**Background**

Data-hall installers lose time splicing and coiling fibre behind crowded racks. They want a one-unit rack drawer, with a fold-down front door, that arrives with two factory-terminated breakout cables already stored in it. Each cable is 10 m long from end to end: a 3 mm, 24-fibre trunk with one MPO plug (12.4 x 7.7 mm) and twelve 2 mm legs with duplex LC plugs (12.4 mm wide, 55 mm long).

**Goals**

- Pay out either cable separately, to any length, and keep the rest stored. Trunks leave at the rear, legs at the front and sides.
- Change a cable without tools.
- Open the drawer at least 140 mm to a firm stop that takes a 100 N pull. Carry 20 N in the open drawer. Close it with one hand at either end of its front.
- The door stays shut by itself, opens with 5 to 30 N at the fingertips, swings at least 95 degrees to show a port label, and bears a hand resting at mid-width (50 N).

**Constraints**

- EIA-310, 19-inch, 1U: face 482.6 mm wide, M6 fixings 465.1 mm apart across and 31.75 mm in height, no taller than 43.7 mm. Everything behind the posts passes a 450 mm opening.
- At most 320 mm behind the rack face and 100 mm ahead of it, door shut.
- Bend radius at least 30 mm for trunks, also while the drawer moves, and 10 mm for legs.
- Mass up to 3 kg with cables, so that one person can hold it while fixing it.
- Dry, clean indoor air; no sealing needed.
- 1,000 a year. Works cost below 75 euros without cables.
- The maker is a small sheet-metal shop. Tooling must pay back within two years, and assembly is by hand.

The designer's answer:

**Twenty metres in one rack unit**

Height decides the layout. The twelve LC plugs of a cable, parked in three layers of 8.8 mm, stand 26.4 mm high. Two stores on top of each other would need over 52 mm for plugs alone, and I have 43.4. One shared store would tie the two cables' lengths together. So two spools lie side by side, each 168 mm across, between tray walls 413 mm apart inside.

The trunk would accept a core of 30 mm radius, but the plugs need to park inside it. Four abreast, at 12.4 mm each and 55 mm long, have a diagonal of 74 mm before any leg has turned. I make the core 59.3 mm in radius. Outside it go seven columns of three turns, with centreline radii from 60.9 to 79.8 mm: 21 turns x 2π x 70.35 mm mean radius = 9.3 m. The legs and leads make up the rest of the 10 m.

Each spool turns on a clinched post. A thumb screw clamps it down through its boss, so one cable can be paid out while the other stays locked. Hook-and-loop straps hold the turns.

**A drawer that hangs on its tails**

Ball slides would fit beside the spools, but they cost more and add steel. I use a moulded acetal channel on each side, 4.2 mm between tray and case wall including its play. Acetal slides dry on powder coat.

The stroke is 163.5 mm. A tray that ended at its rear rim, 195 mm back, would then have only 27.5 mm left in the runners. A 50 N hand on the far edge of the open door acts about 275 mm ahead of the runners' mouth, so the rear would have to be held down with 50 x 275 / 27.5 = 500 N. I therefore run the tray's walls and a strip of floor on behind the rim as two tails, to 309 mm. That leaves 141.5 mm engaged and cuts the force to about 97 N, or some 60 N a side once the contents and the drawer's own weight are added. The lower lip carries the weight on the chassis floor. The upper lip holds the tail down and is backed by the cover's shoulder.

Vertical play is 0.5 mm, for bends and coating, so the front drops 0.5 x 167.5 / 141.5 = 0.6 mm when open.

A 6 mm brass sleeve on an M4 screw stands in a slot in each tray wall and stops the drawer. If one sleeve takes the whole 100 N, 3 mm from its nut, the screw's 3.14 mm core sees about 100 MPa. The screws undo from inside the open drawer, so the tray can come out with the case still in the rack.

Two push-pull panel latches hold the drawer shut. Their legs spread to 7.2 mm behind 6.2 mm holes in the cover's tabs.

**The trunk has to follow**

A trunk fixed to the case would be stretched or kinked when the drawer moves. I tie it to the tray's rear rim and again, 130 mm to the side, to the rim of an open shelf behind the cover, with 330 mm between. The shelf ends at 313 mm, just past the drawer's tails. Drawn out, the ties are 281.5 mm apart in depth and 130 across, 310 in all, so 20 mm of slack remains. Shut, the trunk lies in an S. Its two half turns of 32.5 mm radius take 204 mm and the way from rim to rim 118, together 322, and they need some 70 of the 116.5 mm of clear depth. A closed loop would be pulled tight as the drawer opens; an S unrolls. The two trunks cross, one lying on the other. Three steel rings on each side can lead a trunk along the case.

**Legs, arms and door**

Legs drop into four T-shaped slots in the drawer front, 42 mm wide under a 21 mm neck. They turn sideways in the 62 mm between front and shut door, and leave through openings in the two door arms. There they pass over half a steel tube, 20 mm across, welded on above the arm's 10 mm strip from its hollow side; a ledge bent from the arm's sheet would have a 5 mm inner edge and a cut outer one. The tube stays 1.8 mm behind the pins' knobs and 6.7 mm behind the door's wings, and leaves the legs 10.5 mm of height. I considered hanging the door on the case. Then the slots would move away from the openings with every stroke and drag the legs. On the drawer, that path keeps its length.

The arms are 2.5 mm steel, clamped between the front and two tabs of the tray on each side. The door swings on spring plungers with 4 mm pins, so it comes off without tools. It stops at 110 degrees on a toe of each arm, label up. Two 10 N pot magnets hold it shut, 29.5 mm above the pivot. At the finger notch that is at most 20 x 29.5 / 32 = 18 N.

**Weight, money and process**

Chassis, cover and tray take about 0.36 m² of 1.5 mm sheet. In steel that is 4.2 kg, over the limit before anything else is added; in 5052 aluminium it is 1.5 kg. Front and door are aluminium too. Steel stays where sections are small or a magnet must hold: ears, rings and arms.

At 1,000 a year, laser and press brake beat dedicated dies. Sheet parts get inside radii of one thickness, reliefs at corners, and powder coat after forming and welding, with threads masked. Only two pieces are to be moulded, the runner and the ABS spool, at 2,000 a year each. The runner is the same end for end, so one tool serves both sides. One ear also serves both sides, turned over. Handles are bent from 5 mm rod. Cables, latches, plungers, magnets, straps and fasteners are bought.

**Order of assembly**

Nuts and standoffs are pressed into the chassis, and runners and trunk ties follow. Plungers go into the arms. Studs, latches and arms go on the front, which is then nutted to the tray; the pull handle is screwed on from behind. Spools are loaded on the bench, set on their posts and locked. The finished door is hung on its pins. The drawer slides in and the two stops are screwed in from inside. The cover, ears and rings go on last, with shared screws.

**Against the brief**

- Rack face: width met, 482.6 mm, with slots on the standard pattern. Height: not shown, 43.6 mm as drawn against 43.7. The case's bare sheet is 43.4 mm high, and 0.06 mm of powder above and below and the 0.1 mm rating label on top add 0.2; bare sheet of 43.6 would come to 43.8. The rack's pitch of 44.45 leaves 0.8. The limit leaves under 0.1 for the folds, less than a press brake holds, so the cover must be drawn lower, and so must the shut door, whose bare top edge stands at 43.5. Behind the posts: met, 447.7 mm over the rings, about 448.2 coated, against 450.
- Depth: met, 314 mm behind against 320, over the trunks' ties, and 83 ahead against 100.
- Separate payout: met by layout, with a spool and a lock for each cable. Cable change without tools: to be tested. No fastening needs a tool, but the rear 18 mm of each spool stays under the cover, so a spool has to be lifted off its post, tipped up at the front and drawn out over the front plate.
- Drawer travel: met, 163.5 mm against 140. Stop at 100 N: not shown. The sum above leaves out the screw's preload and the nut's hold in the 1.5 mm wall, still to be worked out; the full joint is to be tested.
- 20 N in the drawer: to be tested; the calculated drop from play is 0.6 mm.
- Closing from either end: open. The sum allows it for an assumed friction of 0.25. The runners' lead-ins take 2 mm off the side guidance, so the drawer jams when pushed more than 139.5 / (2 x 0.25) = 279 mm off centre, far enough past the door's end at 233 to leave a sixth of the push for the drawer's own drag. This sets the length of tails and shelf: with 35 mm less the drawer would jam from 209 mm, and the front ends at 211. At a friction of 0.3 the drawer would still jam at the door's end, so a push there must be tried and the friction measured. If it comes near 0.3, the stroke must be shortened to keep more tail in the runners.
- Door force: to be tested. The magnets overhang the arms' tabs, so they hold less than their rating. Staying shut: met, since the shut door's weight lies behind its pivot and the magnets add to that.
- Door angle: met, 110 degrees against 95. The open door dips 6.7 mm below the unit, at its magnets' screws; the buyer must be asked whether the unit below leaves room.
- 50 N on the door: to be tested, with little margin. I estimate 160 to 190 MPa at the nuts on the tray's tabs, against a yield of 193. A hand at one end of the door would load one side more. The tabs need thicker sheet or a backing plate before release.
- Trunk radius: met on the spool's turns, 60.9 mm or more. The slack bay has room for an S of 32.5 mm radius, but how the two trunks lie through the whole stroke is to be tested. Leg radius: met over the arms' half tubes, 10 mm, elsewhere to be tested, above all at the rear edges of the arms' openings. These are cut sheet, so legs must not be pulled tight round them. They need a guard of 10 mm radius, which isn't in the model yet.
- Mass: estimated at 2.6 kg with cables, to be weighed.
- Cost: not costed. Neither the 75 euros nor the moulds' payback within two years can be judged until quotes are in. Moulded runners, shared ears and runners, and brake-formed sheet are meant to keep the cost down.

Side loads are the other weak spot. I estimate that an arm starts to yield at about 80 N sideways on the door. At 250 N sideways on the open drawer, a tail's root reaches about 190 MPa, close to its yield of 193, and the tray may yield locally at the runner's mouth. This stays open: the buyer must say what side load the open drawer has to bear, and arms and tails be strengthened to suit.

design.py (build123d, millimetres) builds the pieces and their assembly, and ends with product, the parts list, where each made piece names the folder of its shop programs. Its other words: bodies: what moves as one, the first standing still; joins: how the copies of a body hold; joints: a tree, each at 0 in the pose drawn; after: joints that move first; holds_by: the pair that keeps a setting, or hand, or load; flexible: thin and springy; stops: copies that meet at the end of a range; cables: drawn only; order: each copy with the way it comes from, and how far; show: about six seconds of the product at work; stands: false if it is held, hung or bolted down; mounted: what a wall, door or bench holds; comes_out: pulls right out; bends: pressed aside as the other moves; in_place: wound, tied or threaded where it sits; carries: the load of its use; yearly: how many are made in a year; spec: the ratings, loads, sizes and flows of such a product; tools: tool points with their payload. Part 1 of 2:

FILE: design.py
"""Preloaded 1U fibre enclosure: a drawer with two cable spools behind a fold-down door."""
from math import cos, radians, sin, tan

from build123d import *


SIDES = (-1, 1)
T = 1.5  # sheet; every inside bend radius is one thickness
BEND = 2 * T  # outside bend radius
RELIEF = 1  # flanges end this far short of a corner
CORNER = 1.5  # corners that hands or fibre meet
DRAFT, ROOT_R = 1, 0.5  # mouldings
M3_CLEAR, M3_SINK, M4_CLEAR, M4_WIDE = 3.4, 6.72, 4.5, 5  # wide for holes that meet across bends
M3_SEAT, M4_SEAT, STUD_HOLE, POST_D = 4.2, 5.4, 3, 7.1  # seats of the self-clinching nuts, standoffs and studs
M3_NUT, M4_NUT = (6.3, 1.5), (7.9, 2)  # bodies of the clinch nuts

# Ears: EIA-310 rack 19, 1U
RACK_W, HEIGHT, RACK_HOLES_X, RACK_HOLES_Z = 482.6, 43.4, 465.1, 31.75  # coat and label bring the height to 43.6
RACK_SLOT = (13, 7)
EAR_T, EAR_L, EAR_RAIL_H = 2, 135, 27
MID_Z = HEIGHT / 2

# Case; an _X is a half width, and y = 0 is the rack face
DEPTH, CASE_Y = 200, BEND + RELIEF
TOP_X, SHOULDER_Z, LIP_Z = 205, 35, 37.4
TRAY_X = 208
PLAY, FIT = 0.5, 0.15  # the drawer's play takes up bends and powder coat, the cover's fit the coat
RUNNER_WEB, RUNNER_RIB, RUNNER_FRAME, RUNNER_BOSS = 1.5, 2.2, (2, 3.2), 8  # its frame of ribs stands over the clinch nuts
RUNNER_LIPS, LEAD_IN = (7.5, 3), 1
GUIDE_X = TRAY_X + PLAY
RUNNER_X = GUIDE_X + RUNNER_WEB + RUNNER_RIB
WALL_X = RUNNER_X + T
SKIRT_X = WALL_X + FIT + T
RUNNER_SCREWS = [(DEPTH / 2 + s * 48, MID_Z) for s in SIDES]
STOP_Y, STOP_Z, STOP_D, STOP_L = 15, 14, 6, 5  # the stops' sleeves stand in the tray's slots; they are undone from inside the open drawer
HOOK_REACH, HOOK_BAND, HOOK_FINGER = 6.5, 3, 1.5  # bent and coated, the rings pass the rack's opening of 450
HOOK_FOOT, HOOK_STAGGER, HOOK_LAP, HOOK_Z = 5, 5.5, 1, (2, 16)  # from its screw
HOOK_SCREWS = [(39 + 67 * i, MID_Z) for i in range(3)]
CASE_NUTS = [(STOP_Y, STOP_Z), *HOOK_SCREWS]
LABEL_T, LABEL_R, RATING_LABEL, PORT_LABEL = 0.1, 1, (50, 28), (393, 33)

# Slack bay: the floor runs on behind the cover as an open shelf. Each trunk is tied to the tray's rear rim and to the shelf's,
# 130 to the side, and 330 of it lie between the two ties as an S of R32 or more, which unrolls with the drawer
SHELF_END, SHELF_SIDE, RIM_X, RIM_H = 313, 7, 160, 11.5
TIES_X, TIE_WINDOW, TIE_BAR, TIE_W = (32.5, 97.5), 8, 4, 6

# Drawer; its y = 0 is the back of the front plate, which lies on the rack face when shut
STROKE = 163.5
TRAY_Z, TRAY_L, TRAY_TOP, TRAY_RIM = 3, 195, 31, 10
TAIL_END, TAIL_TIP = SHELF_END - BEND - RELIEF, 12  # the tails keep over 140 in the runners with the drawer out, so that a push at one end doesn't jam it
SLOT_W = STOP_D + 2 * PLAY
TAB_X, TAB_MID_X, TAB_SPLIT, TAB_TOP, TAB_HOLE = 188, 75, 16, 28, 3.8  # tabs of tray and arms
ARM_STUDS, MID_STUDS = [(s * 200, z) for s in SIDES for z in (11.5, 23.5)], [(s * 60, 23.5) for s in SIDES]
STUDS = ARM_STUDS + MID_STUDS
FRONT_Z, NOTCH_X, NOTCH_Z = (0.5, 43), 204.5, 30
PORTS_X, PORT_W, PORT_NECK, PORT_Z, PORT_R = (-164, -100, 100, 164), 42, 21, (7, 29.5), 13
LATCH_X, LATCH_Z, LATCH_D, LATCH_TRAVEL = 200, 34.5, 5, 3.5
CATCH_D, CATCH_W = 6.2, 11  # the cover's latch tabs, with a round hole on which all four legs of a grommet catch
ROD, ROD_R, ROD_THREAD, ROD_HOLE = 5, 6, 8, 10.5  # handles
PULL_SPAN, PULL_REACH = 30, 25
PULL_Z = 10.5
PULL_SCREWS = [(s * PULL_SPAN / 2, PULL_Z) for s in SIDES]

# Arms and door; the door is drawn shut, about its pivot
ARM_T, ARM_X, ARM_REACH = 2.5, 213.5, 226.5
OPENING_Y, OPENING_TOP, STRIP_Z, SADDLE_R = -43, 30.5, 10, 10  # the saddle is half a tube, as thick as the arm
PIVOT_Y, PIVOT_Z, TIP_R, OPEN = -73, 7, 6.2, 110
PIN_D, PIN_TRAVEL, BARREL_D, BARREL_HOLE = 4, 6, 6, 6.3
DOOR_X, DOOR_MID_X, DOOR_Z = 233, 208, (-6.5, 36.5)
DOOR_Y = (-1, 9.5)
LUG_R, PIN_HOLE = 5, 4.3
WING_Z, WING_R = 7, 4
FINGER_X, FINGER_R, FINGER_DEPTH = 195, 13, 4.5
TOE_Z = 11  # the open door lies with its wings on the arms' toes
MAGNET_X, MAGNET_Z, MAGNET_D, MAGNET_H, MAGNET_SINK = 223, 29.5, 13, 4.5, 0.3
WING_Y, BARREL_NOSE = DOOR_Y[0] + T, DOOR_MID_X + PLAY - ARM_X - ARM_T
STRIKE_Y, TAB_Y = PIVOT_Y + WING_Y + MAGNET_H, ARM_T + T

# Spools; z = 0 is the top of the plate
SPOOL_X, SPOOL_Y, SPOOL_R = 105, 97, 84
SPOOL_T, SPOOL_GAP, SPOOL_RIB, SPOOL_LIP = 2.5, 1.5, 1.8, 3  # no leg or trunk passes the gap under it
DRUM_R, DRUM_H, DRUM_GATE = 59.3, 11, 22  # the core, with a gate for the legs
POST_H, BOSS_D, BOSS_H, SPOOL_BORE, SKID_R, HEAD_RECESS = 6, 11.5, 3, 7.4, 15, (6.5, 0.6)
SPOOL_Z = TRAY_Z + T + SPOOL_GAP + SPOOL_T
STRAP_SLOT_R, STRAP_SLOT_W, STRAP_SLOT_ARC = 55, 4, 74
STRAP_W, STRAP_T, STRAP_H, TIE_R = 10, 1, 13.7, 4.9
GRIP_SPAN, GRIP_REACH = 40, 21

# Breakout cables of bend-insensitive fibre: the trunk's turns and half a metre of legs make about 10 m
TRUNK_D, LEG_D, COIL_R, COIL_COLUMNS, COIL_ROWS, LEGS_R = 3, 2, 79.8, 7, 3, 62
TRUNK_PITCH, LEG_PITCH = TRUNK_D + 0.15, LEG_D + 0.1
COIL_H = COIL_ROWS * TRUNK_PITCH
SLEEVE_L, SLEEVE_W, SLEEVE_H = 36, 11, 10
LC_L, LC_FRAME, LC_PITCH, LC_FERRULE, LC_CATCH = 55, 4.47, 6.25, 1.25, 8.6  # IEC 61754-20 duplex LC
LC_W, LC_H, LC_LATCH, LC_LAYER = 12.4, 5.4, 5.4, 8.8
LC_BOOT, LC_SHELL, LC_CLIP = 19, 29, (35, 42)  # from where the leg enters
MPO_NOSE, MPO_SLEEVE, MT_FERRULE = (8.44, 4.94), (12.4, 7.7), (6.4, 2.5)  # IEC 61754-7 MPO, female
MPO_L, MPO_REAR, MPO_R = 40, (11.4, 7), 89
# Each coil: its straps' angles, its MPO plug's angle and roll, its sleeve's angle, radius and height, and its LC plugs as x, y, layer, heading
COILS = {
    "left": {"straps": (86, 168, 266, 330), "mpo": (270, 90), "sleeve": (45, 61, DRUM_H), "plugs": [
        (22, -9, 0, 214), (27, -6, 1, 228), (32, -2, 0, 242), (7, 11, 0, 183), (7, 11, 1, 184), (11, 12, 2, 173),
        (16, 20, 0, 175), (16, 20, 1, 174), (21, 19, 2, 163), (26, 26, 0, 164), (27, 26, 1, 163), (30, 24, 2, 152)]},
    "right": {"straps": (14, 74, 210, 286), "mpo": (195, 0), "sleeve": (334, 79.5, COIL_H), "plugs": [
        (26, -8, 0, 214), (31, -4, 1, 229), (37, 0, 0, 240), (35, 1, 2, 224), (24, 15, 0, 180), (25, 14, 1, 181),
        (22, 12, 2, 172), (31, 23, 0, 166), (30, 19, 1, 166), (33, 17, 2, 157), (37, 25, 1, 153), (38, 25, 2, 136)]},
}
TIE_AT, TIE_HEADING, LEGS_END = (71, -5, COIL_H + TIE_R + STRAP_T), 118, 305

LOW, HIGH = (Align.CENTER, Align.CENTER, Align.MIN), (Align.CENTER, Align.CENTER, Align.MAX)


def span(u0, u1, v0, v1, radius=0, mode=Mode.ADD):
    """A rectangle between its edges."""
    with Locations(((u0 + u1) / 2, (v0 + v1) / 2)):
        size = abs(u1 - u0), abs(v1 - v0)
        return RectangleRounded(*size, radius, mode=mode) if radius else Rectangle(*size, mode=mode)


def holes(places, d, mode=Mode.SUBTRACT):
    with Locations(*places):
        Circle(d / 2, mode=mode)


def corners(sketch, *places):
    return [sketch.vertices().sort_by_distance((*place, 0))[0] for place in places]


def bend(at, first, second, length, t=T):
    """A quarter bend about the axis through `at`, from one direction round to the second, extruded along their cross product."""
    with BuildPart() as quarter:
        with BuildSketch(Plane(at, first, Vector(first).cross(Vector(second)))):
            Circle(2 * t)
            Circle(t, mode=Mode.SUBTRACT)
            span(0, 2 * t, 0, 2 * t, mode=Mode.INTERSECT)
        extrude(amount=length)
    return quarter.part


def front_plane(y):
    """Sketches in x and z, extruded toward the viewer."""
    return Plane.XZ.offset(-y)


def rear_rim(y, z):
    """Half a rim that ends at y, folded up from a floor at z. The trunk's ties pass through the windows in its bend"""
    with BuildPart() as rim:
        add(bend((0, y - BEND, z + BEND), (0, 0, -1), (0, 1, 0), RIM_X))
        with BuildSketch(Plane.XY.offset(z)):
            span(0, RIM_X, y - BEND - RELIEF, y - BEND)
        extrude(amount=T)
        with BuildSketch(front_plane(y)) as flange:
            span(0, RIM_X, z + BEND, z + RIM_H)
            fillet(corners(flange, (RIM_X, z + RIM_H)), BEND)
        extrude(amount=T)
        with Locations(*[(x, y, z) for x in TIES_X]):
            Box(TIE_WINDOW, 2 * (BEND + RELIEF), RIM_H - TIE_BAR, align=LOW, mode=Mode.SUBTRACT)
    return rim.part


def make_chassis():
    flat_x, end, top = WALL_X - BEND, SHELF_END - BEND - RELIEF, SHOULDER_Z - BEND
    with BuildPart() as chassis:
        with BuildSketch():
            span(0, flat_x, CASE_Y, end)
        extrude(amount=T)
        add(bend((flat_x, CASE_Y, BEND), (1, 0, 0), (0, 0, -1), end - CASE_Y))
        with BuildSketch(Plane.YZ.offset(RUNNER_X)) as wall:
            Polygon((CASE_Y, BEND), (end, BEND), (end, SHELF_SIDE), (DEPTH - CASE_Y, top), (CASE_Y, top), align=None)
            fillet(corners(wall, (end, SHELF_SIDE)), CORNER)
            holes(CASE_NUTS, M4_SEAT)
            holes(RUNNER_SCREWS, M3_SEAT)
        extrude(amount=T)
        add(rear_rim(SHELF_END, 0))
        mirror(about=Plane.YZ)
    return chassis.part


def make_cover():
    outer = [(TOP_X, HEIGHT), (TOP_X, SHOULDER_Z), (SKIRT_X, SHOULDER_Z)]
    inner = [(x - T, z - T) for x, z in outer]
    lip_x, lip_top, catch_z = TOP_X - BEND - RELIEF, HEIGHT - BEND, LATCH_Z - CATCH_W / 2
    catch = LATCH_X - CATCH_W / 2, LATCH_X + CATCH_W / 2
    with BuildPart() as cover:
        with BuildSketch(front_plane(DEPTH - CASE_Y)) as section:
            Polygon((0, HEIGHT - T), *inner, (SKIRT_X - T, BEND), (SKIRT_X, BEND), *outer[::-1], (0, HEIGHT), align=None)
            fillet(corners(section, outer[0], inner[1], outer[2]), BEND)
            fillet(corners(section, inner[0], outer[1], inner[2]), T)
        extrude(amount=DEPTH - 2 * CASE_Y)
        with BuildSketch(Plane.YZ.offset(SKIRT_X)):
            holes(HOOK_SCREWS, M4_WIDE, Mode.ADD)
        extrude(amount=-T, mode=Mode.SUBTRACT)
        with BuildSketch(Plane.XY.offset(HEIGHT - T)):
            span(0, lip_x, BEND, DEPTH - BEND)
        extrude(amount=T)
        add(bend((0, BEND, lip_top), (0, 0, 1), (0, -1, 0), lip_x))
        with BuildSketch(front_plane(T)) as lip:  # front lip with the latch tab
            span(0, lip_x, LIP_Z, lip_top)
            span(*catch, catch_z, lip_top - RELIEF, CORNER)
            holes([(LATCH_X, LATCH_Z)], CATCH_D)
            fillet(corners(lip, (catch[0], LIP_Z)), CORNER)
        extrude(amount=T)
        add(bend((0, DEPTH - BEND, lip_top), (0, 1, 0), (0, 0, 1), lip_x))
        with BuildSketch(front_plane(DEPTH)):  # rear lip; the case is open under it
            span(0, lip_x, LIP_Z, lip_top)
        extrude(amount=T)
        mirror(about=Plane.YZ)
    return cover.part


def make_ear():
    """The same ear serves both sides, turned over."""
    root, top, rail = 2 * EAR_T, HEIGHT, (MID_Z - EAR_RAIL_H / 2, MID_Z + EAR_RAIL_H / 2)
    with BuildPart() as ear:
        with BuildSketch(front_plane(EAR_T)) as face:
            span(SKIRT_X + root, RACK_W / 2, 0, top)
            fillet(face.vertices().group_by(Axis.X)[-1], 2.5)
            with Locations((RACK_HOLES_X / 2, MID_Z)), GridLocations(0, RACK_HOLES_Z, 1, 2):
                SlotOverall(*RACK_SLOT, mode=Mode.SUBTRACT)
        extrude(amount=EAR_T)
        add(bend((SKIRT_X + root, root, 0), (-1, 0, 0), (0, -1, 0), top, EAR_T))
        with BuildSketch(Plane.YZ.offset(SKIRT_X)) as side:
            span(root, 2 * root, 0, top)
            span(root, EAR_L, *rail)
            fillet(side.vertices().group_by(Axis.X)[1:][0] + side.vertices().group_by(Axis.X)[-1], 2.5)
            holes(HOOK_SCREWS[:2], M4_CLEAR)
        extrude(amount=EAR_T)
    return ear.part


def make_right_hook():
    """A ring for the trunk, with its screw at the origin. Its two fingers overlap, one behind the other: the trunk goes in between them only askew."""
    (low, high), middle = HOOK_Z, sum(HOOK_Z) / 2
    fingers = [(HOOK_FOOT, low, 1), (HOOK_FOOT + HOOK_STAGGER, high, -1)]
    with BuildPart() as hook:
        with BuildSketch(Plane.YZ) as foot:
            span(-5, HOOK_FOOT - RELIEF, -5, high)
            fillet(corners(foot, (-5, -5), (-5, high), (HOOK_FOOT, -5)), CORNER)
            for y, z, s in fingers:
                span(0, y, z, z + s * HOOK_BAND)
            holes([(0, 0)], M4_CLEAR)
        extrude(amount=T)
        for y, z, s in fingers:
            band, tip, inside = z + s * HOOK_BAND, middle + s * HOOK_LAP / 2, HOOK_REACH - HOOK_FINGER
            add(bend((BEND, y, min(z, band)), (0, 1, 0), (-1, 0, 0), HOOK_BAND))
            with BuildSketch(front_plane(y + BEND)) as finger:
                span(BEND, HOOK_REACH, z, band)
                span(inside, HOOK_REACH, z, tip)
                fillet(corners(finger, (HOOK_REACH, z)), 2.5)
                fillet(corners(finger, (inside, band), (inside, tip), (HOOK_REACH, tip)), 0.6)
            extrude(amount=T)
    return hook.part


def make_left_hook():
    return mirror(make_right_hook(), Plane.YZ)


def make_runner():
    """A channel for either side, with x = 0 on its guiding face and y = 0 in its middle. The tray stands on the lower lip, and the upper lip holds its tail down."""
    half, back, top, slope = DEPTH / 2 - CASE_Y, RUNNER_WEB + RUNNER_RIB, SHOULDER_Z - T, tan(radians(DRAFT / 2))
    (low, high), (end, side), roof = RUNNER_LIPS, RUNNER_FRAME, TRAY_TOP + PLAY
    screws = [(y - DEPTH / 2, z) for y, z in RUNNER_SCREWS]
    with BuildPart() as runner:
        with BuildSketch(front_plane(half)) as section:
            Polygon((-low, T + (low + RUNNER_WEB) * slope), (RUNNER_WEB, T), (back - T, T), (back, BEND), (back, top), (RUNNER_WEB, top),
                    (-high, top - (high + RUNNER_WEB) * slope), (-high, roof + high * slope), (0, roof), (0, TRAY_Z), (-low, TRAY_Z - low * slope), align=None)
            fillet(corners(section, (0, roof), (0, TRAY_Z)), ROOT_R)
        extrude(amount=half)
        with BuildSketch():  # the lips' ends slant back
            Polygon((RUNNER_WEB, half), (-low, half), (-low, half - LEAD_IN / 2), align=None)
        extrude(amount=top, mode=Mode.SUBTRACT)
        with BuildSketch(Plane.XY.offset(TRAY_Z)):  # lead-in for the tray's wall
            Polygon((-LEAD_IN, half - 4 * LEAD_IN), (LEAD_IN, half), (-LEAD_IN, half), align=None)
        extrude(amount=roof - TRAY_Z, mode=Mode.SUBTRACT)
        with BuildSketch(Plane.YZ.offset(back)):  # cored from behind, down to the web
            span(end - half, half - end, T + side, top - side, CORNER)
            holes(screws, RUNNER_BOSS)
        extrude(amount=-RUNNER_RIB, mode=Mode.SUBTRACT)
        with Locations(Plane((0, 0, 0), (0, 1, 0), (-1, 0, 0))):
            with Locations((DEPTH / 2 - STOP_Y, -STOP_Z)):
                Hole(SLOT_W / 2, back)
            with Locations((screws[1][0], -screws[1][1])):
                CounterSinkHole(M4_CLEAR / 2, M3_SINK / 2, back, 90)  # over the standoff
        mirror(about=Plane.XZ)
    return runner.part


def make_tray():
    """Each arm is screwed to two tabs, one above the other: the floor's and the wall's. Walls and floor run on behind the rear rim as tails."""
    flat_x, flat_z, root = TRAY_X - BEND, TRAY_Z + BEND, ARM_T + BEND
    tab_x, rim_x, start, end = flat_x - RELIEF, TAB_X - 2 * RELIEF, root + RELIEF, TRAY_L - BEND - RELIEF
    tail_x, slot = RIM_X + 2 * RELIEF, (STOP_Y - SLOT_W / 2, STOP_Y + STROKE + STOP_D / 2)
    with BuildPart() as tray:
        with BuildSketch(Plane.XY.offset(TRAY_Z)) as floor:
            span(0, flat_x, start, end)
            span(0, rim_x, BEND, start)
            span(TAB_X, tab_x, root, start)
            Polygon((tail_x, end), (flat_x, end), (flat_x, TAIL_END), (flat_x - TAIL_TIP, TAIL_END), (tail_x, TRAY_L), align=None)  # takes the side load
            fillet(corners(floor, (flat_x - TAIL_TIP, TAIL_END), (tail_x, TRAY_L)), 2 * BEND)
            holes([(SPOOL_X, SPOOL_Y)], POST_D)
        extrude(amount=T)
        add(bend((flat_x, start, flat_z), (1, 0, 0), (0, 0, -1), TAIL_END - start))
        with BuildSketch(Plane.YZ.offset(TRAY_X - T)) as wall:
            span(start, TAIL_END, flat_z, TRAY_TOP)
            fillet(corners(wall, (TAIL_END, TRAY_TOP), (start, TRAY_TOP)), BEND)
            span(root, start, TAB_SPLIT, TAB_TOP)
            with Locations(((slot[0] + slot[1]) / 2, STOP_Z)):
                SlotOverall(slot[1] - slot[0], SLOT_W, mode=Mode.SUBTRACT)
        extrude(amount=T)
        add(bend((flat_x, root, TAB_SPLIT), (0, -1, 0), (1, 0, 0), TAB_TOP - TAB_SPLIT))
        add(bend((TAB_X, root, flat_z), (0, -1, 0), (0, 0, -1), tab_x - TAB_X))
        with BuildSketch(front_plane(TAB_Y)) as tabs:
            span(TAB_X, flat_x, TAB_SPLIT, TAB_TOP)
            span(TAB_X, tab_x, flat_z, TAB_SPLIT - RELIEF)
            fillet([v for v in tabs.vertices() if v.X < flat_x and v.Y > flat_z], CORNER)
            holes(ARM_STUDS, TAB_HOLE)
        extrude(amount=T)
        add(rear_rim(TRAY_L, TRAY_Z))
        add(bend((0, BEND, flat_z), (0, -1, 0), (0, 0, -1), rim_x))
        with BuildSketch(front_plane(T)) as rim:  # low behind the cable slots, high at the handle
            span(0, rim_x, flat_z, TRAY_RIM)
            span(0, TAB_MID_X, flat_z, TAB_TOP)
            fillet([v for v in rim.vertices() if v.X > 0 and v.Y > flat_z], CORNER)
            holes(MID_STUDS + PULL_SCREWS, M3_CLEAR)
        extrude(amount=T)
        mirror(about=Plane.YZ)
    return tray.part


def make_front():
    half, (low, high) = ARM_X - ARM_T, PORT_Z  # its ends stop short of the arms' bends
    with BuildPart() as front:
        with BuildSketch(front_plane(0)) as face:
            span(-half, half, FRONT_Z[0], NOTCH_Z)
            span(-NOTCH_X, NOTCH_X, *FRONT_Z)
            for x in PORTS_X:
                span(x - PORT_NECK / 2, x + PORT_NECK / 2, high, HEIGHT, mode=Mode.SUBTRACT)
                span(x - PORT_W / 2, x + PORT_W / 2, low, high, mode=Mode.SUBTRACT)
            bottoms = [(x + s * PORT_W / 2, low) for x in PORTS_X for s in SIDES]
            fillet([v for v in face.vertices() if v not in corners(face, *bottoms)], 1)
            fillet(corners(face, *bottoms), PORT_R)
            holes(STUDS, STUD_HOLE)
            holes(PULL_SCREWS, M3_CLEAR)
            holes([(s * LATCH_X, LATCH_Z) for s in SIDES], LATCH_D)
        extrude(amount=T)
    return front.part

def make_right_arm():
    t, back, high, face = ARM_T, OPENING_Y, OPENING_TOP, DOOR_Y[0]
    flat_x, root, rear = ARM_X + 2 * t, STRIKE_Y + 2 * t, -t - RELIEF
    saddle = PIVOT_Y + TIP_R + RELIEF, back - RELIEF  # no leg passes the gap behind it
    with BuildPart() as arm:
        with BuildSketch(Plane.YZ.offset(ARM_X)) as side:
            span(PIVOT_Y - TOE_Z, PIVOT_Y, 0, PIVOT_Z)
            with Locations(Location((PIVOT_Y, PIVOT_Z), OPEN)):  # the toe under the open door
                span(face, 2 * TOE_Z, 0, 2 * TOE_Z, mode=Mode.SUBTRACT)
                span(-TOE_Z, face, TOE_Z, 2 * TOE_Z, mode=Mode.SUBTRACT)
            holes([(PIVOT_Y, PIVOT_Z)], 2 * TIP_R, Mode.ADD)
            span(back, rear, 0, HEIGHT)
            span(root, rear, high, HEIGHT)
            span(PIVOT_Y, rear, 0, STRIP_Z)
            span(rear, -t, 0, TAB_TOP)
            fillet(corners(side, (rear, HEIGHT), (back, high), (back, STRIP_Z)), 0.9)
            holes([(PIVOT_Y, PIVOT_Z)], BARREL_HOLE)
        extrude(amount=t)
        add(bend((ARM_X - t, -t, 0), (1, 0, 0), (0, 1, 0), TAB_TOP, t))
        with BuildSketch(front_plane(t)) as foot:  # clamped between the front and the tray's tabs
            span(TAB_X, ARM_X - t, 0, TAB_TOP)
            fillet(foot.vertices().group_by(Axis.X)[0], CORNER)
            holes(ARM_STUDS, M3_CLEAR)
        extrude(amount=t)
        add(bend((flat_x, root, high), (-1, 0, 0), (0, -1, 0), HEIGHT - high, t))
        with BuildSketch(front_plane(STRIKE_Y + t)) as strike:  # the door's magnet holds on this
            span(flat_x, ARM_REACH, high, HEIGHT)
            fillet(strike.vertices().group_by(Axis.X)[-1], 3)
        extrude(amount=t)
        with BuildSketch(front_plane(saddle[1])):  # half a tube, welded on the strip; the legs leave over this
            holes([(ARM_X + SADDLE_R, STRIP_Z)], 2 * SADDLE_R, Mode.ADD)
            holes([(ARM_X + SADDLE_R, STRIP_Z)], 2 * (SADDLE_R - t))
            span(0, RACK_W / 2, STRIP_Z, HEIGHT, mode=Mode.INTERSECT)
        extrude(amount=saddle[1] - saddle[0])
    return arm.part


def make_left_arm():
    return mirror(make_right_arm(), Plane.YZ)


def make_door():
    """A shallow tray with the label on its back. Each end wall has a lug for the pivot's pin, and turns out as the magnet's wing."""
    (low, high), (edge, face) = DOOR_Z, DOOR_Y
    flat_x, flat_y, wing_x, wall_z = DOOR_MID_X - BEND, face - BEND, DOOR_MID_X + T, low + BEND + RELIEF
    top_x, bottom_x = FINGER_X - FINGER_R / 2, flat_x - RELIEF
    with BuildPart() as door:
        with BuildSketch(front_plane(face)):
            span(0, bottom_x, low + BEND, high - BEND)
            span(FINGER_X, flat_x, wall_z, high)
            holes([(FINGER_X, high + FINGER_R - FINGER_DEPTH)], 2 * FINGER_R)
        extrude(amount=T)
        add(bend((0, flat_y, high - BEND), (0, 1, 0), (0, 0, 1), top_x))
        add(bend((0, flat_y, low + BEND), (0, 0, -1), (0, 1, 0), bottom_x))
        for z, x in ((high - T, top_x), (low, bottom_x)):
            with BuildSketch(Plane.XY.offset(z)) as flange:
                span(0, x, edge, flat_y)
                fillet(corners(flange, (x, edge)), CORNER)
            extrude(amount=T)
        add(bend((flat_x, flat_y, wall_z), (1, 0, 0), (0, 1, 0), high - wall_z))
        with BuildSketch(Plane.YZ.offset(DOOR_MID_X - T)):
            span(edge + BEND, flat_y, wall_z, high)
            span(0, flat_y, wall_z, LUG_R)
            holes([(0, 0)], 2 * LUG_R, Mode.ADD)
            holes([(0, 0)], PIN_HOLE)
        extrude(amount=T)
        add(bend((wing_x, edge + BEND, WING_Z), (-1, 0, 0), (0, -1, 0), high - WING_Z))
        with BuildSketch(front_plane(WING_Y)) as wing:
            span(wing_x, DOOR_X, WING_Z, high)
            fillet(wing.vertices().group_by(Axis.X)[-1], WING_R)
            holes([(MAGNET_X, MAGNET_Z)], M3_SEAT)
        extrude(amount=T)
        mirror(about=Plane.YZ)
    return door.part


def handle(width, reach):
    """A U of rod that stands on z = 0, its ends tapped M3."""
    with BuildPart() as bow:
        with BuildLine(Plane.XZ):
            FilletPolyline((-width / 2, 0), (-width / 2, reach), (width / 2, reach), (width / 2, 0), radius=ROD_R)
        with BuildSketch():
            holes([(-width / 2, 0)], ROD, Mode.ADD)
        sweep()
        with GridLocations(width, 0, 2, 1):
            Hole(3 / 2, ROD_THREAD)
    return bow.part


def make_drawer_handle():
    return handle(PULL_SPAN, PULL_REACH)


def make_spool_handle():
    return handle(GRIP_SPAN, GRIP_REACH)


def turned(*profile):
    """A round piece from its (radius, z) outline."""
    with BuildPart() as piece:
        with BuildSketch(Plane.XZ):
            Polygon(*profile, align=None)
        revolve(axis=Axis.Z)
    return piece.part


def round_rib(radius, z, height, thickness=SPOOL_RIB):
    """A moulded ring of that outer radius on the face at z; a negative height hangs under it."""
    lean, inner = abs(height) * tan(radians(DRAFT)), radius - thickness
    return turned((inner, z), (radius, z), (radius - lean, z + height), (inner + lean, z + height))


def make_spool():
    """The trunk is wound between core and lip, and the LC plugs are parked inside the core while it turns."""
    legs, boss = [(s * GRIP_SPAN / 2, 0) for s in SIDES], (BOSS_D - SPOOL_BORE) / 2
    with BuildPart() as spool:
        with BuildSketch():
            Circle(SPOOL_R)
            for quarter in range(4):  # the straps pass through these slots and round the rim
                SlotArc(CenterArc((0, 0), STRAP_SLOT_R, 90 * quarter - STRAP_SLOT_ARC / 2, STRAP_SLOT_ARC, mode=Mode.PRIVATE), STRAP_SLOT_W, mode=Mode.SUBTRACT)
            holes([(0, 0)], SPOOL_BORE)
            holes(legs, M3_CLEAR)
        extrude(amount=-SPOOL_T)
        add(round_rib(DRUM_R, 0, DRUM_H))
        add(round_rib(SPOOL_R, 0, SPOOL_LIP))
        add(round_rib(BOSS_D / 2, 0, BOSS_H, boss))
        add(round_rib(BOSS_D / 2, -SPOOL_T, -SPOOL_GAP, boss))
        add(round_rib(SKID_R, -SPOOL_T, -SPOOL_GAP))  # it turns on this ring
        fillet([edge for edge in spool.edges().filter_by(GeomType.CIRCLE) if edge.is_interior], ROOT_R)
        with BuildSketch(Plane.YZ.offset(SKID_R)):
            Polygon((0, 0), (DRUM_GATE, 0), (DRUM_GATE + DRUM_H / 2, DRUM_H), (-DRUM_H / 2, DRUM_H), align=None)
        extrude(amount=DRUM_R, mode=Mode.SUBTRACT)
        with BuildSketch(Plane.XY.offset(-SPOOL_T)):
            holes(legs, HEAD_RECESS[0], Mode.ADD)
        extrude(amount=HEAD_RECESS[1], mode=Mode.SUBTRACT)
    return spool.part


def label(size):
    with BuildPart() as sticker:
        with BuildSketch():
            RectangleRounded(*size, LABEL_R)
        extrude(amount=LABEL_T)
    return sticker.part


def make_port_label():
    return label(PORT_LABEL)


def make_rating_label():
    return label(RATING_LABEL)


# Bought parts
def ring(bore, outside, height):
    return turned((bore / 2, 0), (outside / 2, 0), (outside / 2, height), (bore / 2, height))


def make_button_screw(d, length):
    head, high = 1.9 * d, 0.55 * d
    with BuildPart() as screw:
        add(turned((0, -length), (d / 2, -length), (d / 2, 0), (head / 2, 0), (head / 2, high), (0, high)))
        fillet(screw.edges().group_by(Axis.Z)[-1], 0.85 * high)
        with BuildSketch(Plane.XY.offset(high)):
            RegularPolygon(0.32 * d, 6, major_radius=False)
        extrude(amount=-0.6 * high, mode=Mode.SUBTRACT)
    return screw.part


def make_sunk_screw(length):
    with BuildPart() as screw:
        add(turned((0, -length), (1.5, -length), (1.5, -1.86), (3.36, 0), (0, 0)))
        with BuildSketch():
            RegularPolygon(1, 6, major_radius=False)
        extrude(amount=-1.2, mode=Mode.SUBTRACT)
    return screw.part


def make_nut(d, flats, height):
    with BuildPart() as nut:
        with BuildSketch():
            RegularPolygon(flats / 2, 6, major_radius=False)
            holes([(0, 0)], d)
        extrude(amount=height)
    return nut.part


def make_clinch_nut(d, seat, body):
    outside, height = body
    return turned((d / 2, -0.9), (seat / 2, -0.9), (seat / 2, 0), (outside / 2, 0), (outside / 2, height), (d / 2, height))


def make_stud():
    return turned((0, 0), (STUD_HOLE / 2, 0), (STUD_HOLE / 2, 10), (0, 10))


def make_thumb_screw():
    with BuildPart() as screw:
        Cylinder(16 / 2, 3.5, align=LOW)
        chamfer(screw.edges().filter_by(GeomType.CIRCLE), 0.4)
        with PolarLocations(16 / 2, 46):  # knurl
            Box(0.6, 0.6, 3.5, rotation=(0, 0, 45), align=LOW, mode=Mode.SUBTRACT)
        Cylinder(4 / 2, 8, align=HIGH)
    return screw.part


def make_magnet():
    seat = MAGNET_H - MAGNET_SINK
    return turned((1.7, 0), (MAGNET_D / 2, 0), (MAGNET_D / 2, MAGNET_H), (3.36, MAGNET_H), (3.36, seat), (1.7, seat - 1.66))


def make_latch_grommet():
    """Snaps into the front; the plunger, pushed in, spreads its four legs to 7.2 behind the cover's tab."""
    r = LATCH_D / 2
    with BuildPart() as grommet:
        add(turned((0.45, -7), (r - 0.8, -7), (r, -6), (r, -T - 1), (r + 0.3, -T), (r, -T), (r, 0), (4, 0), (3.6, 1.5), (1.55, 1.5), (1.55, -3.5), (0.45, -5.5)))
        with Locations((0, 0, -1)):
            Box(8, 0.6, 7, align=HIGH, mode=Mode.SUBTRACT)
            Box(0.6, 8, 7, align=HIGH, mode=Mode.SUBTRACT)
    return grommet.part


def make_latch_plunger():
    neck = 1.5 + LATCH_TRAVEL
    with BuildPart() as plunger:
        add(turned((0, -3.5), (1.5, -3.5), (1.5, neck), (2.3, neck), (2.3, neck + 3.5), (3.5, neck + 4.5), (3.5, neck + 6.5), (0, neck + 6.5)))
        fillet(plunger.edges().group_by(Axis.Z)[-1], 1)
    return plunger.part


def make_pivot_barrel():
    bore = PIN_D / 2 + 0.03
    return turned((bore, BARREL_NOSE), (BARREL_D / 2, BARREL_NOSE), (BARREL_D / 2, 0), (4.5, 0), (4.5, 3), (bore, 3))


def make_pivot_pin():
    tip = BARREL_NOSE - PIN_TRAVEL
    with BuildPart() as pin:
        add(turned((0, tip), (PIN_D / 2 - 0.4, tip), (PIN_D / 2, tip + 0.4), (PIN_D / 2, 3), (4.1, 3), (5.4, 13), (5, 17), (0, 17)))
        fillet(pin.edges().filter_by(GeomType.CIRCLE).group_by(Axis.Z)[-1], 2)
    return pin.part


def make_strap():
    """Closed round the coil and the spool's rim; it lies on +x."""
    inner, outer = STRAP_SLOT_R + STRAP_SLOT_W / 2 - 0.25, SPOOL_R
    with BuildPart() as strap:
        with BuildSketch(Plane.XZ):
            for grow, mode in ((STRAP_T, Mode.ADD), (0, Mode.SUBTRACT)):
                with BuildSketch(mode=Mode.PRIVATE) as loop:
                    span(inner - grow, outer + grow, -SPOOL_T - grow, STRAP_H + grow)
                    fillet(loop.vertices().group_by(Axis.Y)[-1], 5 + grow)
                add(loop.sketch, mode=mode)
        extrude(amount=STRAP_W / 2, both=True)
    return strap.part


def make_trunk_tie():
    """Closed round the bar over a window, until the trunk is laid in; the origin is on the rim's rear top edge."""
    with BuildPart() as tie:
        with BuildSketch(Plane.YZ):
            span(-T - STRAP_T, STRAP_T, -TIE_BAR - STRAP_T, STRAP_T, STRAP_T)
            span(-T, 0, -TIE_BAR, 0, mode=Mode.SUBTRACT)
        extrude(amount=TIE_W / 2, both=True)
    return tie.part


def make_sleeve():
    with BuildPart() as sleeve:
        Box(SLEEVE_L, SLEEVE_W, SLEEVE_H)
        fillet(sleeve.edges().filter_by(Axis.X), 2)
    return sleeve.part


def make_lc_plug():
    """Its leg enters the boot at the origin; the ferrules point to +x."""
    catch = LC_L - LC_CATCH
    with BuildPart() as plug:
        with Locations(Plane.YZ):
            Cone(1.5, 2.6, LC_BOOT + 1, align=LOW)
        with BuildSketch():
            Polygon((LC_BOOT, 0), (LC_CLIP[0], 0), (LC_CLIP[0], LC_W / 2), (LC_SHELL, LC_W / 2), (LC_BOOT, 2.8), align=None)
            mirror(about=Plane.XZ)
        extrude(amount=LC_H / 2, both=True)
        for y in (-LC_PITCH / 2, LC_PITCH / 2):
            with BuildSketch(Plane.YZ.offset(LC_CLIP[0])):
                span(y - LC_FRAME / 2, y + LC_FRAME / 2, -LC_FRAME / 2, LC_FRAME / 2, 0.4)
            extrude(amount=LC_L - LC_CLIP[0])
            with Locations(Plane.YZ.offset(LC_L - 3)), Locations((y, 0)):
                Cylinder(3.1 / 2, 3, align=LOW, mode=Mode.SUBTRACT)
            with BuildSketch(front_plane(y)):  # latch
                Polygon((LC_L - 1, 2), (LC_L - 1, 3.3), (catch, 4.9), (LC_CLIP[1], LC_LATCH), (LC_CLIP[1], LC_LATCH - 0.8), (catch, 4.1), (LC_L - 3, 2.7), (LC_L - 3, 2), align=None)
            extrude(amount=1.15, both=True)
            with Locations((catch + 0.75, y, 4.5)):
                Box(1.5, 4.3, 0.8)  # its ears
    return plug.part


def make_lc_ferrule():
    with BuildPart() as ferrule:
        with BuildSketch(Plane.YZ.offset(LC_L - 3)):
            Circle(LC_FERRULE / 2)
        extrude(amount=3 + 1.8)
    return ferrule.part


def make_lc_clip():
    """The push-pull clip, which presses both latches down."""
    with BuildPart() as clip:
        with BuildSketch(Plane.YZ.offset(LC_CLIP[0])):
            span(-LC_W / 2, LC_W / 2, -LC_H / 2, LC_LATCH, 1)
            with GridLocations(LC_PITCH, 0, 2, 1):
                RectangleRounded(LC_FRAME, LC_FRAME, 0.4, mode=Mode.SUBTRACT)
        extrude(amount=LC_CLIP[1] - LC_CLIP[0])
    return clip.part


def make_lc_cap():
    with BuildPart() as cap:
        with BuildSketch(Plane.YZ.offset(LC_L - 2)):
            with GridLocations(LC_PITCH, 0, 2, 1):
                Circle(1.5)
                Circle(LC_FERRULE / 2, mode=Mode.SUBTRACT)
        extrude(amount=4)
        with BuildSketch(Plane.YZ.offset(LC_L + 2)):
            SlotCenterToCenter(LC_PITCH, 3.6)
        extrude(amount=0.8)
    return cap.part


def block(size, start, end, radius):
    """A length of an MPO plug, along x."""
    with BuildPart() as length:
        with BuildSketch(Plane.YZ.offset(start)):
            RectangleRounded(*size, radius)
        extrude(amount=end - start)
    return length.part


def make_mpo_plug():
    """The trunk enters at the origin; the ferrule points to +x."""
    with BuildPart() as plug:
        add(block(MPO_NOSE, 20, MPO_L, 1))
        add(block(MPO_REAR, 20, 23.5, 1.5))
        add(block((9.54, 2), MPO_L - 8, MPO_L - 6.5, 0.3))  # catch ridges
        with Locations((MPO_L - 4, 0, MPO_NOSE[1] / 2)):
            Box(8, 2.5, 1.4)  # key
        add(block(MT_FERRULE, MPO_L - 7, MPO_L, 0.1), mode=Mode.SUBTRACT)
    return plug.part


def make_mpo_ferrule():
    with BuildPart() as ferrule:
        add(block(MT_FERRULE, MPO_L - 7, MPO_L + 1, 0.1))
        with Locations(Plane.YZ.offset(MPO_L + 1)), GridLocations(4.6, 0, 2, 1):
            Hole(0.7 / 2, 4)  # for the port's guide pins
    return ferrule.part


def make_mpo_sleeve():
    with BuildPart() as sleeve:
        add(block(MPO_SLEEVE, 23.5, MPO_L - 9, 2))
        add(block(MPO_NOSE, 23.5, MPO_L - 9, 1), mode=Mode.SUBTRACT)
    return sleeve.part


def make_mpo_boot():
    with BuildPart() as boot:
        for x, size in ((0, (5, 5)), (20, MPO_REAR)):
            with BuildSketch(Plane.YZ.offset(x)):
                RectangleRounded(*size, 2)
        loft()
    return boot.part


def make_mpo_cap():
    with BuildPart() as cap:
        add(block((11, 7.7), MPO_L - 5, MPO_L + 2.5, 1.5))
        add(block((MPO_NOSE[0], 6.4), MPO_L - 5, MPO_L + 1.5, 0.5), mode=Mode.SUBTRACT)
    return cap.part


# Places
CASE = Pos(0, 0, 6.7)  # the open door hangs so far below the case
DRAWER = CASE * Pos(0, -STROKE, 0)
DOOR = DRAWER * Pos(0, PIVOT_Y, PIVOT_Z) * Rot(OPEN, 0, 0)
SPOOLS = {side: DRAWER * Pos(s * SPOOL_X, SPOOL_Y, SPOOL_Z) for side, s in zip(COILS, SIDES)}
FORWARD, BACKWARD, DOWN = Rot(90, 0, 0), Rot(-90, 0, 0), Rot(180, 0, 0)


def outward(s, x, y, z):
    """On side s, with its z pointing away from the middle."""
    return Pos(s * x, y, z) * Rot(0, 90 * s, 0)


def on_coil(angle, radius, z):
    """A place on a spool, with its x along the cable."""
    return Rot(0, 0, angle) * Pos(radius, 0, z) * Rot(0, 0, 90)


def mpo_place(coil):
    angle, roll = coil["mpo"]
    return on_coil(angle, MPO_R, COIL_H - 2) * Rot(0, 0, 180) * Rot(roll, 0, 0) * Pos(-0.6 * MPO_L, 0, 0)


def sleeve_place(coil):
    return on_coil(*coil["sleeve"]) * Pos(0, 0, SLEEVE_H / 2)


def lc_places(coil):
    return [Pos(x, y, (layer + 1) * LC_LAYER - LC_LATCH) * Rot(0, 0, heading) for x, y, layer, heading in coil["plugs"]]


TIE = Pos(TIE_AT) * Rot(0, 0, TIE_HEADING)
LATCHES = [DRAWER * Pos(s * LATCH_X, -T, LATCH_Z) * FORWARD for s in SIDES]
PIVOTS = [DRAWER * outward(s, ARM_X + ARM_T, PIVOT_Y, PIVOT_Z) for s in SIDES]


def cable(side, d, places):
    through = [SPOOLS[side] * place for place in places]
    return {"d": d, "finish": "#45b9c6 plastic", "through": [[f"{side} spool", list(p.position), list(p.x_axis.direction)] for p in through]}


def trunk(side):
    """From the MPO plug, turn by turn inward, to the breakout sleeve."""
    coil, step, rise = COILS[side], 45, 65
    turns = [(COIL_R - column * TRUNK_PITCH, ((row if column % 2 == 0 else COIL_ROWS - 1 - row) + 0.5) * TRUNK_PITCH)
             for column in range(COIL_COLUMNS) for row in range(COIL_ROWS)]
    start = coil["mpo"][0] + 2 * step
    wound = [on_coil(start + angle, *turn) for turn in turns for angle in range(0, 360, step)]
    wound += [on_coil(start + angle, *turns[-1]) for angle in range(0, (coil["sleeve"][0] - start - rise) % 360, step)]
    return cable(side, TRUNK_D, [mpo_place(coil) * Pos(22, 0, 0) * Rot(0, 0, 180), mpo_place(coil) * Rot(0, 0, 180), *wound, sleeve_place(coil) * Pos(-SLEEVE_L / 2, 0, 0)])


def legs(side):
    """From the sleeve, round the top of the coil and through the tie, to each LC plug."""
    coil = COILS[side]
    for n, plug in enumerate(lc_places(coil)):
        bunch = Pos(0, (1.5 - n // 3) * LEG_PITCH, (n % 3 - 1) * LEG_PITCH)
        band = LEGS_R + n // 2 * LEG_PITCH, COIL_H + (n % 2 + 0.5) * LEG_PITCH
        wound = [on_coil(angle, *band) for angle in range(LEGS_END, (coil["sleeve"][0] + 35) % 360, -40)][::-1]
        yield cable(side, LEG_D, [sleeve_place(coil) * Pos(SLEEVE_L / 2, 0, 0) * bunch, *wound, TIE * bunch, plug, plug * Pos(LC_SHELL, 0, 0)])


if __name__ == "__main__":
    m3x8, m4x8, m3_nut = make_button_screw(3, 8), make_button_screw(4, 8), make_nut(3, 5.5, 2.4)
    strap, lc_plug, lc_ferrule, lc_clip, lc_cap = make_strap(), make_lc_plug(), make_lc_ferrule(), make_lc_clip(), make_lc_cap()
    hook_x = [SKIRT_X + EAR_T, SKIRT_X + EAR_T, SKIRT_X]
    hooks = list(zip(hook_x, HOOK_SCREWS))
    stops = [CASE * outward(-s, M4_NUT[1] - RUNNER_X, STOP_Y, STOP_Z) for s in SIDES]
    rims = [CASE * Pos(0, SHELF_END, RIM_H), DRAWER * Pos(0, TRAY_L, TRAY_Z + RIM_H)]
    spools = SPOOLS.values()
    lcs = [SPOOLS[side] * place for side, coil in COILS.items() for place in lc_places(coil)]
    mpos = [SPOOLS[side] * mpo_place(coil) for side, coil in COILS.items()]
    magnets = [DOOR * Pos(s * MAGNET_X, WING_Y, MAGNET_Z) * BACKWARD for s in SIDES]
    assembly = Compound(children=[
        CASE * make_chassis(),  # Chassis-1
        CASE * make_cover(),  # Cover-1
        CASE * Pos(TOP_X - BEND - RATING_LABEL[0] / 2, CASE_Y + RATING_LABEL[1] / 2, HEIGHT) * make_rating_label(),  # Rating label-1
        *[CASE * place * make_ear() for place in (Pos(0, 0, HEIGHT) * Rot(0, 180, 0), Pos())],  # Ear
        *[CASE * Pos(s * GUIDE_X, DEPTH / 2, 0) * Rot(0, 0, 90 - 90 * s) * make_runner() for s in SIDES],  # Runner
        *[CASE * outward(-s, -GUIDE_X, *at) * make_sunk_screw(5) for s in SIDES for at in RUNNER_SCREWS],  # Runner screw, thread lock
        *[CASE * outward(-s, -WALL_X, *at) * ring(3, M3_SEAT, 3) for s in SIDES for at in RUNNER_SCREWS],  # Standoff
        *[CASE * outward(-s, -RUNNER_X, *at) * make_clinch_nut(4, M4_SEAT, M4_NUT) for s in SIDES for at in CASE_NUTS],  # Clinch nut
        *[CASE * Pos(-x, *at) * make_left_hook() for x, at in hooks],  # Left hook

        *[CASE * Pos(x, *at) * make_right_hook() for x, at in hooks],  # Right hook

        *[place * ring(4.2, STOP_D, STOP_L) for place in stops],  # Stop sleeve
        *[place * Pos(0, 0, STOP_L) * m4x8 for place in stops],  # Stop screw
        *[CASE * outward(s, x + T, *at) * m4x8 for s in SIDES for x, at in hooks[:2]],  # Ear screw
        *[CASE * outward(s, SKIRT_X + T, *HOOK_SCREWS[2]) * make_button_screw(4, 6) for s in SIDES],  # Cover screw
        *[rim * Pos(x, 0, 0) * make_trunk_tie() for rim in rims for x in (-TIES_X[1], TIES_X[0])],  # Trunk tie
        DRAWER * make_tray(),  # Tray-1
        DRAWER * make_front(),  # Front-1
        DRAWER * make_left_arm(),  # Left arm-1
        DRAWER * make_right_arm(),  # Right arm-1
        *[DRAWER * Pos(x, -T, z) * BACKWARD * make_stud() for x, z in STUDS],  # Stud
        *[DRAWER * Pos(x, y, z) * BACKWARD * m3_nut for y, studs in ((TAB_Y, ARM_STUDS), (T, MID_STUDS)) for x, z in studs],  # Nut
        DRAWER * Pos(0, -T, PULL_Z) * FORWARD * make_drawer_handle(),  # Drawer handle-1
        *[DRAWER * Pos(x, T, z) * BACKWARD * m3x8 for x, z in PULL_SCREWS],  # Handle screw
        *[place * make_latch_grommet() for place in LATCHES],  # Latch grommet
        *[place * make_latch_plunger() for place in LATCHES],  # Latch plunger
        *[place * make_pivot_barrel() for place in PIVOTS],  # Pivot barrel
        *[place * make_pivot_pin() for place in PIVOTS],  # Pivot pin
        *[place * Pos(0, 0, -ARM_T) * DOWN * make_nut(BARREL_D, 8, 2) for place in PIVOTS],  # Pivot nut, thread lock
        DOOR * make_door(),  # Door-1
        DOOR * Pos(0, DOOR_Y[1], sum(DOOR_Z) / 2) * BACKWARD * make_port_label(),  # Port label-1
        *[place * make_magnet() for place in magnets],  # Magnet
        *[place * Pos(0, 0, MAGNET_H - MAGNET_SINK) * make_sunk_screw(8) for place in magnets],  # Magnet screw, thread lock
        *[place * Pos(0, 0, -T) * DOWN * make_clinch_nut(3, M3_SEAT, M3_NUT) for place in magnets],  # Magnet nut
        *[place * Pos(0, 0, TRAY_Z - SPOOL_Z) * ring(4, POST_D, POST_H) for place in spools],  # Post
        *[place * make_spool() for place in spools],  # Spool
        *[place * Pos(0, 0, BOSS_H) * make_thumb_screw() for place in spools],  # Thumb screw
        *[place * make_spool_handle() for place in spools],  # Spool handle
        *[place * Pos(s * GRIP_SPAN / 2, 0, HEAD_RECESS[1] - SPOOL_T) * DOWN * m3x8 for place in spools for s in SIDES],  # Handle screw
        *[SPOOLS[side] * Rot(0, 0, angle) * strap for side, coil in COILS.items() for angle in coil["straps"]],  # Strap
        *[place * TIE * Rot(0, 90, 0) * Pos(0, 0, -TIE_W / 2) * ring(2 * TIE_R, 2 * (TIE_R + STRAP_T), TIE_W) for place in spools],  # Leg tie
        *[SPOOLS[side] * sleeve_place(coil) * make_sleeve() for side, coil in COILS.items()],  # Breakout sleeve
        *[place * lc_plug for place in lcs],  # LC plug
        *[place * Pos(0, s * LC_PITCH / 2, 0) * lc_ferrule for place in lcs for s in SIDES],  # LC ferrule
        *[place * lc_clip for place in lcs],  # LC clip
        *[place * lc_cap for place in lcs],  # LC cap
        *[place * make_mpo_plug() for place in mpos],  # MPO plug
        *[place * make_mpo_ferrule() for place in mpos],  # MPO ferrule
        *[place * make_mpo_sleeve() for place in mpos],  # MPO sleeve
        *[place * make_mpo_boot() for place in mpos],  # MPO boot
        *[place * make_mpo_cap() for place in mpos],  # MPO cap
    ])


def copies(name, *numbers):
    return [f"{name}-{n}" for n in numbers]


def pair(*names):
    return [f"{name}-{n}" for name in names for n in (1, 2)]


def made(name, material, finish):
    return {name: {"folder": name.lower().replace(" ", "_"), "material": material, "finish": finish}}


def thread(male, d, pitch, start, end):
    return {"male": male, "d": d, "pitch": pitch, "from": [0, 0, start], "to": [0, 0, end]}


def put(names, way, travel=30, **more):
    return {"put": names, "from": way, "travel": travel, **more}


ALUMINIUM, ACETAL = "aluminium 5052-H32", "acetal (POM)"
STEEL, ARM_STEEL, WIRE = "steel DC01", "mild steel S235", "cold-heading steel C10C"
BLACK, GREY = "black paint", "light grey paint"
LC, MPO = "duplex LC plug, push-pull uniboot, OM4, with dust cap", "MPO plug, 24 fibres, female, OM4, with dust cap"
LATCH, PIVOT = "push-pull panel latch, nylon, 5 mm hole", "index plunger M6x0.75, short, pin 4, travel 6, 5 to 10 N"
UP, UNDER, AHEAD, BEHIND = [0, 0, 1], [0, 0, -1], [0, -1, 0], [0, 1, 0]
LABEL_SIDE = [0, cos(radians(OPEN)), sin(radians(OPEN))]
HANDS = [(1, "left", "Left", -1), (2, "right", "Right", 1)]
STUD_COPIES, NUT_COPIES = (copies(name, *range(1, len(STUDS) + 1)) for name in ("Stud", "Nut"))


def lc_numbers(n):
    return range(12 * n - 11, 12 * n + 1)


def lc_copies(k):
    return [f"LC {part}-{k}" for part in ("plug", "clip", "cap")] + copies("LC ferrule", 2 * k - 1, 2 * k)


def mpo_copies(n):
    return [f"MPO {part}-{n}" for part in ("plug", "ferrule", "sleeve", "boot", "cap")]


def straps(n):
    return copies("Strap", *range(4 * n - 3, 4 * n + 1))


def spool_steps(n, side):
    # The cable is wound on with its plugs and sleeve already on it
    layered = sorted(zip(COILS[side]["plugs"], lc_numbers(n)), key=lambda plug: plug[0][2])
    return [put([f"Spool handle-{n}"], UP), put(copies("Handle screw", 2 * n + 1, 2 * n + 2), UNDER),
            put(mpo_copies(n), UP), *[put(lc_copies(k), UP) for _, k in layered], put([f"Breakout sleeve-{n}"], UP),
            {"put": straps(n) + [f"Leg tie-{n}"], "in_place": "wound"}]


product = {
    "name": "Preloaded 1U fibre patch enclosure",
    "yearly": 1000,
    "pieces": {
        **made("Chassis", ALUMINIUM, BLACK), **made("Cover", ALUMINIUM, BLACK), **made("Tray", ALUMINIUM, BLACK),
        **made("Front", ALUMINIUM, GREY), **made("Door", ALUMINIUM, GREY),
        **made("Ear", STEEL, BLACK), **made("Left arm", ARM_STEEL, BLACK), **made("Right arm", ARM_STEEL, BLACK),
        **made("Left hook", STEEL, BLACK), **made("Right hook", STEEL, BLACK),
        **made("Runner", ACETAL, "black plastic"), **made("Spool", "ABS", "black plastic"),
        **made("Drawer handle", WIRE, BLACK), **made("Spool handle", WIRE, BLACK),
        **made("Port label", "PET", "white plastic"), **made("Rating label", "PET", "white plastic"),
        "Clinch nut": {"bought": "CLINCH M4"},
        "Magnet nut": {"bought": "CLINCH M3", "finish": GREY},
        "Stud": {"bought": "STUD M3x10", "finish": GREY},
        "Post": {"bought": "STANDOFF M4x6"},
        "Standoff": {"bought": "STANDOFF M3x3"},
        "Nut": {"bought": "ISO4032 M3", "finish": "blackened steel"},
        "Stop screw": {"bought": "ISO7380 M4x8", "finish": "zinc steel"},
        "Stop sleeve": {"bought": "round spacer M4 x 5, bore 4.2, outside 6, brass", "material": "brass", "finish": "nickel"},
        "Ear screw": {"bought": "ISO7380 M4x8", "finish": "blackened steel"},
        "Cover screw": {"bought": "ISO7380 M4x6", "finish": "blackened steel"},
        "Thumb screw": {"bought": "knurled thumb screw M4 x 8, low, head 16 x 3.5", "material": "steel", "finish": "blackened steel", "grams": 6, "threads": [thread(True, 4, 0.7, 0, -8)]},
        "Handle screw": {"bought": "ISO7380 M3x8", "finish": "blackened steel"},
        "Runner screw, thread lock": {"bought": "ISO10642 M3x5", "finish": "blackened steel"},
        "Magnet screw, thread lock": {"bought": "ISO10642 M3x8", "finish": "zinc steel"},
        "Magnet": {"bought": "countersunk ferrite pot magnet 13 x 4.5 for M3, 10 N", "material": "steel", "finish": "zinc steel", "grams": 3},
        "Latch grommet": {"bought": LATCH, "material": "PA6", "finish": "black plastic", "flexible": True},
        "Latch plunger": {"bought": LATCH, "material": "PA6", "finish": "black plastic"},
        "Pivot barrel": {"bought": PIVOT, "material": "steel", "finish": "blackened steel", "threads": [thread(True, BARREL_D, 0.75, -0.5, BARREL_NOSE)]},
        "Pivot nut, thread lock": {"bought": "thin panel nut M6x0.75, hexagon 8, 2 thick, brass", "material": "brass", "finish": "nickel", "threads": [thread(False, BARREL_D, 0.75, 0, 2)]},
        "Pivot pin": {"bought": PIVOT, "material": "steel", "finish": "chrome", "grams": 8},
        "Strap": {"bought": "hook-and-loop strap 10 x 110", "material": "fabric", "finish": "black fabric"},
        **{name: {"bought": "hook-and-loop strap 6 x 60", "material": "fabric", "finish": "black fabric"} for name in ("Leg tie", "Trunk tie")},
        # Trunk, sleeve, legs and plugs are bought as one terminated cable, and an LC plug's boot is soft
        "Breakout sleeve": {"bought": "24-fibre breakout sleeve, potted", "material": "ABS", "finish": "dark grey plastic", "grams": 4},
        **{f"LC {part}": {"bought": LC, "material": "PC", "finish": f"{colour} plastic"} for part, colour in (("plug", "white"), ("clip", "#45b9c6"), ("cap", "white"))},
        "LC ferrule": {"bought": LC, "material": "ceramic", "finish": "white plastic"},
        **{f"MPO {part}": {"bought": MPO, "material": "PC", "finish": f"{colour} plastic"}
           for part, colour in (("plug", "#45b9c6"), ("sleeve", "black"), ("cap", "black"))},
        "MPO ferrule": {"bought": MPO, "material": "PPS", "finish": "dark grey plastic"},
        "MPO boot": {"bought": MPO, "material": "TPE", "finish": "black plastic"},
    },
    "bodies": {
        "case": ["Chassis-1"],
        "drawer": ["Tray-1", "Front-1", "Left arm-1", "Right arm-1", "Drawer handle-1", *STUD_COPIES, *NUT_COPIES,
                   *pair("Handle screw", "Latch grommet", "Pivot barrel", "Pivot nut, thread lock", "Post"), *copies("Trunk tie", 3, 4)],
        "door": ["Door-1", "Port label-1", *pair("Magnet", "Magnet screw, thread lock", "Magnet nut")],
        **{f"{side} latch": [f"Latch plunger-{n}"] for n, side, _, _ in HANDS},
        **{f"{side} pin": [f"Pivot pin-{n}"] for n, side, _, _ in HANDS},
        **{f"{side} lock": [f"Thumb screw-{n}"] for n, side, _, _ in HANDS},
        **{f"{side} spool": [f"Spool-{n}", *[copy for step in spool_steps(n, side) for copy in step["put"]]] for n, side, _, _ in HANDS},
    },
